**Background**

Our customer builds 1U rack servers with one LGA115x processor of up to 95 W. The chassis is too low for a fan on the processor, so the server's own fans blow through a duct over it. The customer needs a 1U passive CPU heatsink: a fanless cooler that fits on the processor inside that duct and can be changed in the field.

**Goals**

- Keep the processor lid at 72 °C or less at 95 W, with air entering at 35 °C.
- Leave at least 70% of the fin field's front open to the air.
- Let one technician swap it with an ordinary screwdriver once the duct is off. No part may come loose in the server, and nothing may rattle when the cooler is carried.
- 50,000 a year.

**Constraints**

- Air: 7.3 l/s (15.5 CFM), all led through the cooler. The duct closes the top and sides.
- Size: a footprint of 95 x 95 mm at most, and 27 mm at most above the lid.
- Mass: 500 g at most.
- Processor lid: 32 x 32 mm, its top 7.8 ± 0.35 mm above the board.
- Fixing points: four M3 threaded posts on the server's back plate, on a 75 x 75 mm square, each within 0.15 mm. Their tops stand 1 ± 0.2 mm above the board, with 3.5 mm of usable thread.
- Total force on the processor when fitted: 133 to 222 N, without relying on the technician's feel.
- Contact face flat within 0.002 mm per mm.
- Dry indoor air, continuous duty.

We are a thermal-hardware maker with machining, presswork, extrusion, skiving, casting, joining and finishing in house or at regular suppliers, and the usual trade in fasteners, springs and thermal materials.

## Design

**1. What the brief comes down to**

The lid may run 72 − 35 = 37 K above the inlet air, so the whole path may have 37/95 = 0.39 K/W. The air itself warms by 95/(1.2 × 7.3) = 10.8 K, which no cooler can avoid.

The other hard case is the clamp. Lid and post heights can be off by 0.35 + 0.2 = 0.55 mm. I add 0.25 mm for our own errors and design for 0.8 mm either way.

**2. Fins: folded sheet, not a profile**

- *Extrusion.* With ribs 1 mm thick and a height of eight times the gap, 20.8 mm ribs need a pitch of 3.6 mm. That gives 26 ribs in 94 mm.
- *Skiving.* It can cut fins thin enough, but it starts from thick bar, and the corners must then be milled away for the screws.
- *Folded fins.* Sheet of 0.4 mm at a pitch of 2.35 mm gives 40 fins. At two million fins a year, progressive dies are justified.

I take folded fins in aluminium 1050, which conducts well and folds easily. The channels are 1.95 mm wide. Closer fins would add area, but at equal air speed the friction rises with the inverse square of the gap.

**3. Room for the screws**

The screws stand in the corners of the fin field. Making all 40 fins short enough to pass between them would need only one die, but would lose 22% of the fin area. Instead, 26 fins are 94 mm long and seven at each end are 65.5 mm. Together they have 2 × 20.8 × (26 × 94 + 14 × 65.5) = 0.14 m² of face.

The short fins end 0.75 mm from the 8 mm washers, or 0.35 mm when screw and washer take up all their play. The long fins stay 2.95 mm away. With six short fins at each end that gap would be 0.6 mm, and 0.2 mm with play, which is less than the 0.3 mm I allow for placing the stack.

**4. Spreading the heat under a thin plate**

The heat enters through a patch 30 mm square and must reach a field 94 mm square.

- *A 3 mm aluminium plate alone.* I estimate 0.43 K/W in all, which puts the lid at 76 °C. Giving the spare 2.8 mm to the fins would add only 13% to their area and do nothing for the spreading.
- *A copper plate 5.8 mm thick.* It weighs 464 g, and with the fins and screws about 560 g. That is over the limit.
- *Aluminium plate with a copper block under its middle.* I estimate 0.33 K/W.

I take the third: a plate of 95 x 95 x 3 mm and a block of 60 x 60 x 2.8 mm. Where the heat is densest, thickness times conductivity is 0.0028 × 390 + 0.003 × 220 = 1.75 W/K. Solid aluminium of the same thickness has 1.28 W/K.

The height adds up to 0.1 grease + 2.8 + 3 + 20.8 = 26.7 mm above the lid.

**5. One solder joint for everything**

Each fin has a foot that reaches the next fin, so the feet cover nearly all the plate beneath them. Tin-bismuth solder joins feet, plate and block in one reflow at about 175 °C. Brazing is out, because copper and aluminium melt into each other at about 548 °C. Solder does not wet bare aluminium, so plate and fins get 5 µm of electroless nickel.

Copper shrinks less than aluminium, so the pair bows as it cools. The curvature is about 1.5 × 6e-6 × 120 K / 5.8 mm = 1.9e-4 per mm, or 0.17 mm at the block's corners. Across the block's diagonal that is about 0.002 mm per mm, all that the brief allows. The block therefore starts with 0.2 mm of stock, and its face is skimmed after soldering.

**6. Holding the fins until they are soldered**

Each fin but the last has four tongues, two in the foot and two in short top flanges. They pass windows in the next fin and are clinched behind it, lapping it by 0.6 mm. The flanges set the pitch. The three packs lock to each other in the same way, so the stack is handled as one piece. The last fin has nothing behind it, so its top flanges are turned down flat.

**7. A clamp that does not depend on feel**

Plain M3 screws at 0.6 N m would each press with roughly 0.6/(0.2 × 0.003) = 1,000 N. The processor may take 222 N in all. So each screw has a 4 mm shoulder that stops on the post, and a spring under its head that makes the force.

- The permitted band is 44 N either side of its middle. Over 0.8 mm that allows about 14 N/mm a spring. I choose 10 N/mm: 0.9 mm wire, 6.2 mm outside, 4.5 active coils, 12 mm free.
- On its clip, the spring is 11 mm long and pushes with 10 N. The screw travels 3.2 mm, which leaves 7.8 mm and 42 N. Four give 168 N.
- Wire stress when seated is 8 × 42 × 5.3/(π × 0.9³) = 780 MPa, and about 930 MPa at the worst heights, which preset music wire can carry: it is allowed about 60% of its 2,200 MPa tensile strength, or 1,320 MPa.
- Solid length is 6.5 × 0.9 = 5.9 mm. At the worst heights the spring is 7.0 mm long, 1.1 mm clear.

An E-clip under the plate keeps each screw captive. The holes are 4.5 mm, so each screw can shift 0.25 mm to find a post that is 0.15 mm out.

At 222 N the plate bends most at the lid's edge. Counting the plate alone, 111 N × 21.5 mm/(95 × 3²/6 mm³) = 17 MPa, far below the yield of 1050-H14, at least 85 MPa.

**8. How each piece is made**

- **Plate:** pierced and blanked from strip, deburred, nickel-plated. This asks for one thickness, round corners, and holes well in from the edge.
- **Block:** blanked from copper strip and deburred; skimmed after soldering.
- **Fins:** two progressive dies, one for each length, that cut, fold and lock. This asks for flanges on straight edges, with reliefs beside the top folds.
- **Springs:** coiled, stress-relieved, ground, preset, plated and baked.

**9. Bought parts**

- Four M3 shoulder screws, class 8.8, with 2.2 mm of thread and a No. 2 cross recess
- Four M4 washers, ISO 7092, which keep the springs off the soft plate
- Four E-clips, DIN 6799 3.2
- Thermal grease of 4 W/mK, printed 30 x 30 x 0.1 mm

**10. Order of assembly**

1. Clinch the three fin packs into one stack.
2. Lay block, plate and stack in a fixture with solder paste between them, and reflow.
3. Wash, skim the contact face and check its flatness.
4. Put a spring and a washer on each screw, pass it through the plate, press it down and push the clip into its groove from outside.
5. Print the grease.

**11. Check against the brief**

- **Lid at 72 °C or less:** to be tested. The estimate is 35 + 95 × 0.33 = 66 °C. With 40 °C air it would be 71 °C, with almost nothing in hand.
- **Front 70% open:** met. The 39 channels, and the equal gap over the last fin's foot that the duct's side closes, are 40 × 1.95 × 20.4 = 1,591 mm² at the front edges, or 81% of 94 x 20.8 mm. But two seated screws with their springs stand before the short fins and cover about 77 mm² each. About four fifths of that lies before open channels: 2 × 77 × 0.8 = 123 mm², or 6%, which leaves about 75%. Farther in, the flanges and tongues narrow the 81% to about 77%, and with the screws to 71%.
- **Height 27 mm:** 26.7 mm with grease as drawn, but not yet shown at the limits. The bow of section 5 can lift the outermost fins by 1.9e-4 × (30²/2 + 30 × 17) = 0.2 mm, which leaves 0.1 mm for the tolerances of plate, solder and fins. These must be summed, and the fins made lower if they need more. The screw heads stay below the fin tops.
- **Footprint 95 x 95 mm:** met with nothing to spare, so the blank may only be toleranced downwards.
- **Mass 500 g:** met, about 260 g (plate 73, block 90, fins 83, the rest about 15).
- **Force 133 to 222 N:** to be tested. Heights and our own errors give 136 to 200 N. At the low end four springs only 3% soft would miss the limit, so springs must be accepted by their load at 7.8 mm. Kept warm and loaded, they also lose some force with time. That loss has to be worked out, and the springs made longer to cover it: 12.2 mm free would give 144 to 208 N, but isn't in the model yet.
- **Fit to the posts:** met. The 2.2 mm thread fits the 3.5 mm available, and the holes allow for the position error.
- **Flatness:** to be tested on each skimmed face.
- **Dry indoor air, continuous duty:** dry air suits the nickel and the bare copper. Lasting heat is still open: the solder creeps, which can ease the bow and spoil the skimmed face. Flatness and lid temperature must be measured again after a long warm run; if they drift, the joint needs a solder that creeps less.
- **Swap, no loose parts, no rattle:** met. At the worst heights a released screw still clears its post by 3.2 − 2.2 − 0.8 = 0.2 mm; release there is to be tested. One driver does it, the screws are captive, and 10 N holds each one on its clip.
- **50,000 a year:** the processes suit it; not costed.

Trade-offs I accept:

- The thin end fins dent, so the cooler must be gripped by the ends of the long fins.
- The thread is only 2.2 mm long, so that a released screw normally clears its post by 1 mm. A low lid, a high post and our own errors can take 0.8 mm of that and leave 0.2 mm. With 3 mm of thread the tip could stay 0.6 mm inside and catch on part of a thread. The short thread's hold in the post at 0.6 N m is to be tested.
- The channels are open on top, so cooling depends on the duct closing them.

design.py (build123d, millimetres) builds the pieces and their assembly, and ends with product, the parts list, where each made piece names the folder of its shop programs. Its other words: bodies: what moves as one, the first standing still; joins: how the copies of a body hold; joints: a tree, each at 0 in the pose drawn; holds_by: the pair that keeps a setting, or hand, or load; stops: copies that meet at the end of a range; springs: their two ends; order: each copy with the way it comes from, and how far; show: about six seconds of the product at work; stands: false if it is held, hung or bolted down; mounted: what a wall, door or bench holds; set: formed after fitting; prop: only held or worked on; hosted: borne by the machine named in part_of; part_of: the larger machine; yearly: how many are made in a year; spec: the ratings, loads, sizes and flows of such a product; tools: tool points with their payload.

FILE: design.py
"""1U passive heatsink for an LGA115x processor of 95 W: zipped fins soldered on a plate, four captive sprung screws."""
from math import isclose

from build123d import *


# Base
BASE_W, BASE_T, BASE_R = 95, 3, 3
BASE_Z = 8.7                          # underside, over the screw tips
BASE_TOP = BASE_Z + BASE_T
DIE_ROLL = 0.4                        # the rounded upper edge of the blank
SCREW_SPAN = 75                       # LGA115x cooler pattern
HOLE_D = 4.5                          # play for the back plate's pattern

# Heat path under the base
SPREADER_W, SPREADER_T, SPREADER_R = 60, 2.8, 3       # copper contact block, as skimmed, with its solder
GREASE_W, GREASE_T = 30, 0.1
CPU_W, CPU_T = 37.5, 1.2                              # LGA115x package
LID_W, LID_T, LID_R = 32, 3.2, 2
SPREADER_Z = BASE_Z - SPREADER_T
GREASE_Z = SPREADER_Z - GREASE_T

# What the server must offer: heights over its board
LID_H = 7.8                                           # LGA115x socket and processor, +-0.35
POST_H = 1                                            # the back plate's M3 posts, +-0.2
POST_Z = GREASE_Z - LID_H + POST_H

# Fins: x along the air flow, y up, stacked along z
FIN_T, FIN_H, PITCH = 0.4, 20.8, 2.35
LONG_L, SHORT_L = 94, 65.5
FIN_R = {LONG_L: 2.5, SHORT_L: 2}                     # upper corners
LONG_COUNT, SHORT_COUNT = 26, 7
FOOT_GAP, GAP_H = (11, 14), 0.2                       # the foot is parted here, on both sides
FOLD_R, RELIEF = 0.2, 0.6                             # the top flanges' fold, and the notches beside it
CHANNEL = PITCH - FIN_T
STACK_W = (LONG_COUNT + 2 * SHORT_COUNT) * PITCH      # with the last fin's foot

# Locks, two in the top flanges and two in the foot: a tongue passes the next fin's window and is clinched behind it
LOCK_X, LOCK_W = 27, 6
WINDOW_W, WINDOW_H, WINDOW_L = 1.2, 1.1, 1.5          # across, into the fin, along the flange
TONGUE_W, TONGUE_SINK = 1, 0.2                        # its root is pressed half through the flange
HOOK = 0.6                                            # its end laps the fin beyond the window

# Shoulder screw, from its tip
THREAD_D, THREAD_PITCH, THREAD_L = 3, 0.5, 2.2        # M3, for the posts of the server's back plate; released, it clears them at the worst heights
TIP_CHAMFER = 0.4
SHOULDER_D, SHOULDER_CHAMFER = 4, 0.2
HEAD_D, HEAD_H, HEAD_Z = 7, 3.5, 23.2
RIM_W, RIM_H, RIM_R = 0.5, 1, 0.2
CROSS_L, CROSS_W, CROSS_DEPTH = 4.6, 1.1, 2.6         # cross recess No. 2
CROSS_SLOPE, CROSS_EYE = 60, 2.6
TRAVEL = THREAD_L - POST_Z                            # from the clip's stop, clear of the post, until the shoulder meets it

# E-clip DIN 6799 3.2
GROOVE_D, CLIP_D, CLIP_T, CLIP_MOUTH = 3.2, 7, 0.6, 2.7
GROOVE_W = CLIP_T + 0.05
CLIP_Z = BASE_Z - CLIP_T

# Spring, and the washer under it
WASHER_D, WASHER_BORE, WASHER_T = 8, 4.3, 0.5         # ISO 7092 M4
SPRING_D, WIRE_D, COILS = 6.2, 0.9, 4.5               # ground ends: solid at 5.9, which leaves 1.9 when screwed down
SPRING_FREE = 12                                      # 10 N at rest, 42 N screwed down
SPRING_Z = BASE_TOP + WASHER_T
SPRING_L = HEAD_Z - SPRING_Z

SCREWS = [(sx * SCREW_SPAN / 2, sy * SCREW_SPAN / 2) for sx, sy in ((-1, -1), (1, -1), (1, 1), (-1, 1))]
ON_FLOOR = (Align.CENTER, Align.CENTER, Align.MIN)
ON_EDGE = (Align.CENTER, Align.MIN)


def both_sides(spans):
    """Spans along x and their mirror images, from left to right."""
    return sorted(spans + [(-b, -a) for a, b in spans])


def foot_spans(length):
    return sorted(both_sides([(FOOT_GAP[1], length / 2)]) + [(-FOOT_GAP[0], FOOT_GAP[0])])


FLANGES, WINDOWS = (both_sides([(LOCK_X - width / 2, LOCK_X + width / 2)]) for width in (LOCK_W, WINDOW_W))
RELIEFS = [span for a, b in FLANGES for span in ((a - RELIEF, a), (b, b + RELIEF))]


def strips(spans, y, height):
    """Rectangles that stand on y, one for each span."""
    with BuildSketch() as row:
        for a, b in spans:
            with Locations(((a + b) / 2, y)):
                Rectangle(b - a, height, align=ON_EDGE)
    return row.sketch


def folded_fin(length, last=False):
    """A fin whose foot and top flanges reach the next one."""
    with BuildPart() as fin:
        with BuildSketch() as face:
            Rectangle(length, FIN_H, align=ON_EDGE)
            fillet(face.vertices().group_by(Axis.Y)[-1], FIN_R[length])
            add(strips(both_sides([FOOT_GAP]), 0, GAP_H), mode=Mode.SUBTRACT)
            add(strips(RELIEFS, FIN_H - RELIEF, RELIEF), mode=Mode.SUBTRACT)
        extrude(amount=FIN_T)
        extrude(strips(foot_spans(length), 0, FIN_T), PITCH)
        if last:                                      # its flanges lie turned down beside the tongues, not cropped
            halves = [span for (a, b), (c, d) in zip(FLANGES, WINDOWS) for span in ((a, c), (d, b))]
            extrude(strips(halves, FIN_H - CHANNEL, CHANNEL), 2 * FIN_T)
        else:
            extrude(strips(FLANGES, FIN_H - FIN_T, FIN_T), PITCH)
        top = fin.edges().filter_by(Axis.X).group_by(Axis.Z)[0].group_by(Axis.Y)[-1]
        fillet([edge for edge in top if isclose(edge.length, LOCK_W)], FOLD_R)
    return fin.part


def tongues():
    """A fin's four tongues, from the tips of its foot and flanges round the back of the next fin."""
    with BuildPart() as hooks:
        with Locations((LOCK_X, TONGUE_SINK, WINDOW_L)):
            Box(WINDOW_W, FIN_T, PITCH - WINDOW_L, align=(Align.CENTER, Align.MIN, Align.MIN))
        with BuildSketch(Plane.YZ.offset(LOCK_X)) as section:
            with Locations((TONGUE_SINK, PITCH)):
                Rectangle(WINDOW_H + HOOK - TONGUE_SINK, 2 * FIN_T, align=Align.MIN)
            fillet(section.vertices().group_by(Axis.X)[0].sort_by(Axis.Y)[-1], 1.5 * FIN_T)
            with Locations((TONGUE_SINK + FIN_T, PITCH)):
                Rectangle(FIN_H, FIN_T, align=Align.MIN, mode=Mode.SUBTRACT)
        extrude(amount=TONGUE_W / 2, both=True)
        mirror(about=Plane.XZ.offset(-FIN_H / 2))
        mirror(about=Plane.YZ)
    return hooks.part


def locked_fin(length, last=False):
    with BuildPart() as fin:
        add(folded_fin(length, last))
        for y in (0, FIN_H - WINDOW_H):
            extrude(strips(WINDOWS, y, WINDOW_H), PITCH, mode=Mode.SUBTRACT)
        if not last:
            add(tongues())
    return fin.part


def stack(fins):
    with BuildPart() as pack:
        add([Pos(Z=i * PITCH) * fin for i, fin in enumerate(fins)])
    return pack.part


def make_front_fins():
    return stack([locked_fin(SHORT_L)] * SHORT_COUNT)


def make_long_fins():
    return stack([locked_fin(LONG_L)] * LONG_COUNT)


def make_rear_fins():
    return stack([locked_fin(SHORT_L)] * (SHORT_COUNT - 1) + [locked_fin(SHORT_L, last=True)])


def make_base():
    with BuildPart() as base:
        with BuildSketch():
            RectangleRounded(BASE_W, BASE_W, BASE_R)
        extrude(amount=BASE_T)
        fillet(base.edges().group_by(Axis.Z)[-1], DIE_ROLL)
        with Locations(*SCREWS):
            Hole(HOLE_D / 2)
    return base.part


def make_spreader():
    with BuildPart() as block:
        with BuildSketch():
            RectangleRounded(SPREADER_W, SPREADER_W, SPREADER_R)
        extrude(amount=SPREADER_T)
    return block.part


def make_screw():
    top = HEAD_Z + HEAD_H
    with BuildPart() as screw:
        Cylinder(THREAD_D / 2, THREAD_L, align=ON_FLOOR)
        chamfer(screw.edges().sort_by(Axis.Z)[0], TIP_CHAMFER)
        with Locations((0, 0, THREAD_L)):
            Cylinder(SHOULDER_D / 2, HEAD_Z - THREAD_L, align=ON_FLOOR)
        chamfer(screw.edges().filter_by(GeomType.CIRCLE).group_by(SortBy.RADIUS)[-1].sort_by(Axis.Z)[0], SHOULDER_CHAMFER)
        with Locations((0, 0, HEAD_Z)):
            Cylinder(HEAD_D / 2, HEAD_H, align=ON_FLOOR)
        with BuildSketch(Plane.XY.offset(CLIP_Z)):    # clip groove
            Circle(SHOULDER_D / 2)
            Circle(GROOVE_D / 2, mode=Mode.SUBTRACT)
        extrude(amount=GROOVE_W, mode=Mode.SUBTRACT)
        with Locations((0, 0, top)):                  # the rim keeps the driver on the head
            Hole(HEAD_D / 2 - RIM_W, RIM_H)
        fillet(screw.edges().group_by(Axis.Z)[-1], RIM_R)
        for plane in (Plane.XZ, Plane.YZ):
            with BuildSketch(plane), Locations((0, top - RIM_H)):
                Trapezoid(CROSS_L, CROSS_DEPTH, CROSS_SLOPE, rotation=180, align=ON_EDGE)
            extrude(amount=CROSS_W / 2, both=True, mode=Mode.SUBTRACT)
        with Locations((0, 0, top - RIM_H - CROSS_DEPTH)):
            Cone(CROSS_W / 2, CROSS_EYE / 2, CROSS_DEPTH, align=ON_FLOOR, mode=Mode.SUBTRACT)
    return screw.part


def make_spring():
    with BuildPart() as spring:
        with BuildSketch():
            Circle(SPRING_D / 2)
            Circle(SPRING_D / 2 - WIRE_D, mode=Mode.SUBTRACT)
        extrude(amount=SPRING_L)
    return spring.part


def make_washer():
    with BuildPart() as washer:
        Cylinder(WASHER_D / 2, WASHER_T, align=ON_FLOOR)
        Hole(WASHER_BORE / 2)
    return washer.part


def make_clip():
    with BuildPart() as clip:
        with BuildSketch():
            Circle(CLIP_D / 2)
            Circle(GROOVE_D / 2, mode=Mode.SUBTRACT)
            Rectangle(CLIP_D, CLIP_MOUTH, align=(Align.MIN, Align.CENTER), mode=Mode.SUBTRACT)
        extrude(amount=CLIP_T)
    return clip.part


def make_grease():
    with BuildPart() as patch:
        Box(GREASE_W, GREASE_W, GREASE_T, align=ON_FLOOR)
    return patch.part


def make_processor():
    with BuildPart() as cpu:
        Box(CPU_W, CPU_W, CPU_T, align=ON_FLOOR)
        with BuildSketch(Plane.XY.offset(CPU_T)):
            RectangleRounded(LID_W, LID_W, LID_R)
        extrude(amount=LID_T)
    return cpu.part


def at_fin(index):
    """The place of a fin, counted from the front: upright on the base, flanges to the rear."""
    return Location(Plane((0, index * PITCH - STACK_W / 2, BASE_TOP), x_dir=(-1, 0, 0), z_dir=(0, 1, 0)))


if __name__ == "__main__":
    screw, spring, washer, clip = make_screw(), make_spring(), make_washer(), make_clip()
    assembly = Compound(children=[
        Location((0, 0, BASE_Z)) * make_base(),  # Base-1
        Location((0, 0, SPREADER_Z)) * make_spreader(),  # Spreader-1
        at_fin(0) * make_front_fins(),  # Front fins-1
        at_fin(SHORT_COUNT) * make_long_fins(),  # Long fins-1
        at_fin(SHORT_COUNT + LONG_COUNT) * make_rear_fins(),  # Rear fins-1
        *[Location((x, y, 0)) * screw for x, y in SCREWS],  # Screw
        *[Location((x, y, SPRING_Z)) * spring for x, y in SCREWS],  # Spring
        *[Location((x, y, BASE_TOP)) * washer for x, y in SCREWS],  # Washer
        *[Location((x, y, CLIP_Z), (0, 0, 180 if x > 0 else 0)) * clip for x, y in SCREWS],  # Clip
        Location((0, 0, GREASE_Z)) * make_grease(),  # Grease-1
        Location((0, 0, GREASE_Z - LID_T - CPU_T)) * make_processor(),  # Processor-1
    ])

WATTS = 95
FINS = ["Front fins", "Long fins", "Rear fins"]
ALUMINIUM = {"material": "aluminium 1050-H14", "finish": "nickel"}
CORNERS = list(enumerate(SCREWS, 1))
AIR_FLOW = 7.3                                        # l/s (15.5 CFM), all of it led through the fins: 3.7 m/s on their face
DUCT = BASE_W * (BASE_TOP + FIN_H - SPREADER_Z)       # mm2: ahead of the sink, the server's duct is as large as its whole front
AIR_SPEED = round(1000 * AIR_FLOW / DUCT, 1)          # m/s in that duct
UP, DOWN = [0, 0, 1], [0, 0, -1]

product = {
    "name": "1U passive CPU heatsink",
    "yearly": 50000,
    "part_of": "1U rack server",
    "stands": False,
    "mounted": ["Processor-1"],
    "pieces": {
        "Base": {"folder": "base", **ALUMINIUM},
        "Spreader": {"folder": "spreader", "material": "copper", "finish": "copper"},
        **{name: {"folder": name.lower().replace(" ", "_"), **ALUMINIUM, "set": True} for name in FINS},
        "Spring": {"folder": "spring", "material": "spring steel", "finish": "nickel"},
        "Screw": {"bought": "captive heatsink shoulder screw M3, thread 2.2, shoulder 4, cross recess, 8.8", "material": "bolt steel 23MnB4", "finish": "nickel",
                  "grams": 3, "hosted": True,
                  "threads": [{"male": True, "d": THREAD_D, "pitch": THREAD_PITCH, "from": [0, 0, THREAD_L], "to": [0, 0, 0]}]},
        "Washer": {"bought": "washer ISO 7092 M4, 4.3 x 8 x 0.5, A2", "material": "stainless steel 304", "finish": "stainless steel", "grams": 0.15},
        "Clip": {"bought": "DIN6799 3.2"},
        "Grease": {"bought": "thermal grease 4 W/mK, screen-printed 30 x 30 x 0.1", "material": "silicone", "finish": "grey plastic", "grams": 0.25},
        "Processor": {"bought": f"LGA1155 processor chip {WATTS} W", "finish": "nickel", "grams": 27, "prop": True},
    },
    "bodies": {"sink": ["Base-1"], **{f"screw {n}": [f"Screw-{n}", f"Clip-{n}"] for n, _ in CORNERS}},
    "joins": [
        *[[f"{a}-1", f"{b}-1", "crimp"] for a, b in zip(FINS, FINS[1:])],       # by the four tongues of a pack's last fin
        # Tin-bismuth solder, which wets the copper and the nickel
        *[[f"{name}-1", "Base-1", "solder"] for name in ["Spreader", *FINS]],
        *[[f"{name}-1", "Processor-1", "rests"] for name in ("Spreader", "Grease")],
    ],
    # Each screw turns and slides freely in the base. The female thread, the lower stop and the friction that keeps
    # the setting are those of a post on the server's back plate, on which the shoulder is seated with 0.6 N m
    "joints": [{"name": f"tighten {n}", "type": "turn-slide", "on": "sink", "moves": f"screw {n}", "at": [x, y, BASE_TOP], "axis": DOWN,
                "range": [0, TRAVEL], "holds_by": "load"} for n, (x, y) in CORNERS],
    "stops": [{"joint": f"tighten {n}.slide", "at": 0, "between": [f"Clip-{n}", "Base-1"]} for n, _ in CORNERS],
    "springs": [{"copy": f"Spring-{n}", "from": ["sink", [x, y, SPRING_Z]], "to": [f"screw {n}", [x, y, HEAD_Z]]} for n, (x, y) in CORNERS],
    "order": [
        # The reflow fixture locates these: the spreader lies in its pocket, the base on pins through the screw holes,
        # and the closed stack on top, between fences. The contact face is skimmed when the solder has cooled
        {"put": ["Spreader-1"]},
        {"put": ["Base-1"], "from": UP, "travel": 10},
        {"group": "fins", "steps": [{"put": ["Front fins-1"]}, *[{"put": [f"{name}-1"], "from": [0, 1, 0], "travel": 10} for name in FINS[1:]]]},
        {"put": ["@fins"], "from": UP, "travel": 30},
        *[{"group": f"sprung screw {n}", "steps": [{"put": [f"Screw-{n}"]}, *[{"put": [f"{name}-{n}"], "from": DOWN, "travel": 30} for name in ("Spring", "Washer")]]}
          for n, _ in CORNERS],
        *[{"put": [f"@sprung screw {n}"], "from": UP, "travel": 40} for n, _ in CORNERS],
        *[{"put": [f"Clip-{n}"], "from": [1 if x > 0 else -1, 0, 0], "travel": 15} for n, (x, y) in CORNERS],
        {"put": ["Grease-1"], "from": DOWN, "travel": 10},
        {"put": ["Processor-1"], "from": DOWN, "travel": 10},          # in the server, the sink is lowered onto it
    ],
    "show": [
        {"move": {f"tighten {n}.{way}": value for n in pair for way, value in (("slide", depth), ("turn", 360 * depth / THREAD_PITCH))}, "seconds": 2}
        for pair, depth in (((1, 3), TRAVEL), ((2, 4), TRAVEL), ((1, 2, 3, 4), 0))
    ],
    "spec": {
        "size": [BASE_W, BASE_W, None],
        "grams": 260,
        "watts": WATTS,
        "mates": [["Base-1", f"holes {SCREW_SPAN}"], ["Screw-1", "M3"]],
        "loads": [{"on": "Base-1", "newtons": 222, "way": DOWN}],      # the most that the socket may be clamped with
        "swap": {"pull": UP, "grip": "Long fins-1", "tools": True, "undo": [f"Screw-{n}" for n, _ in CORNERS]},
        "air": {"in": [1, 0, 0], "watts": WATTS, "rise": round(WATTS / (1.2 * AIR_FLOW), 1), "inlet": 35, "m_s": AIR_SPEED},
    },
}
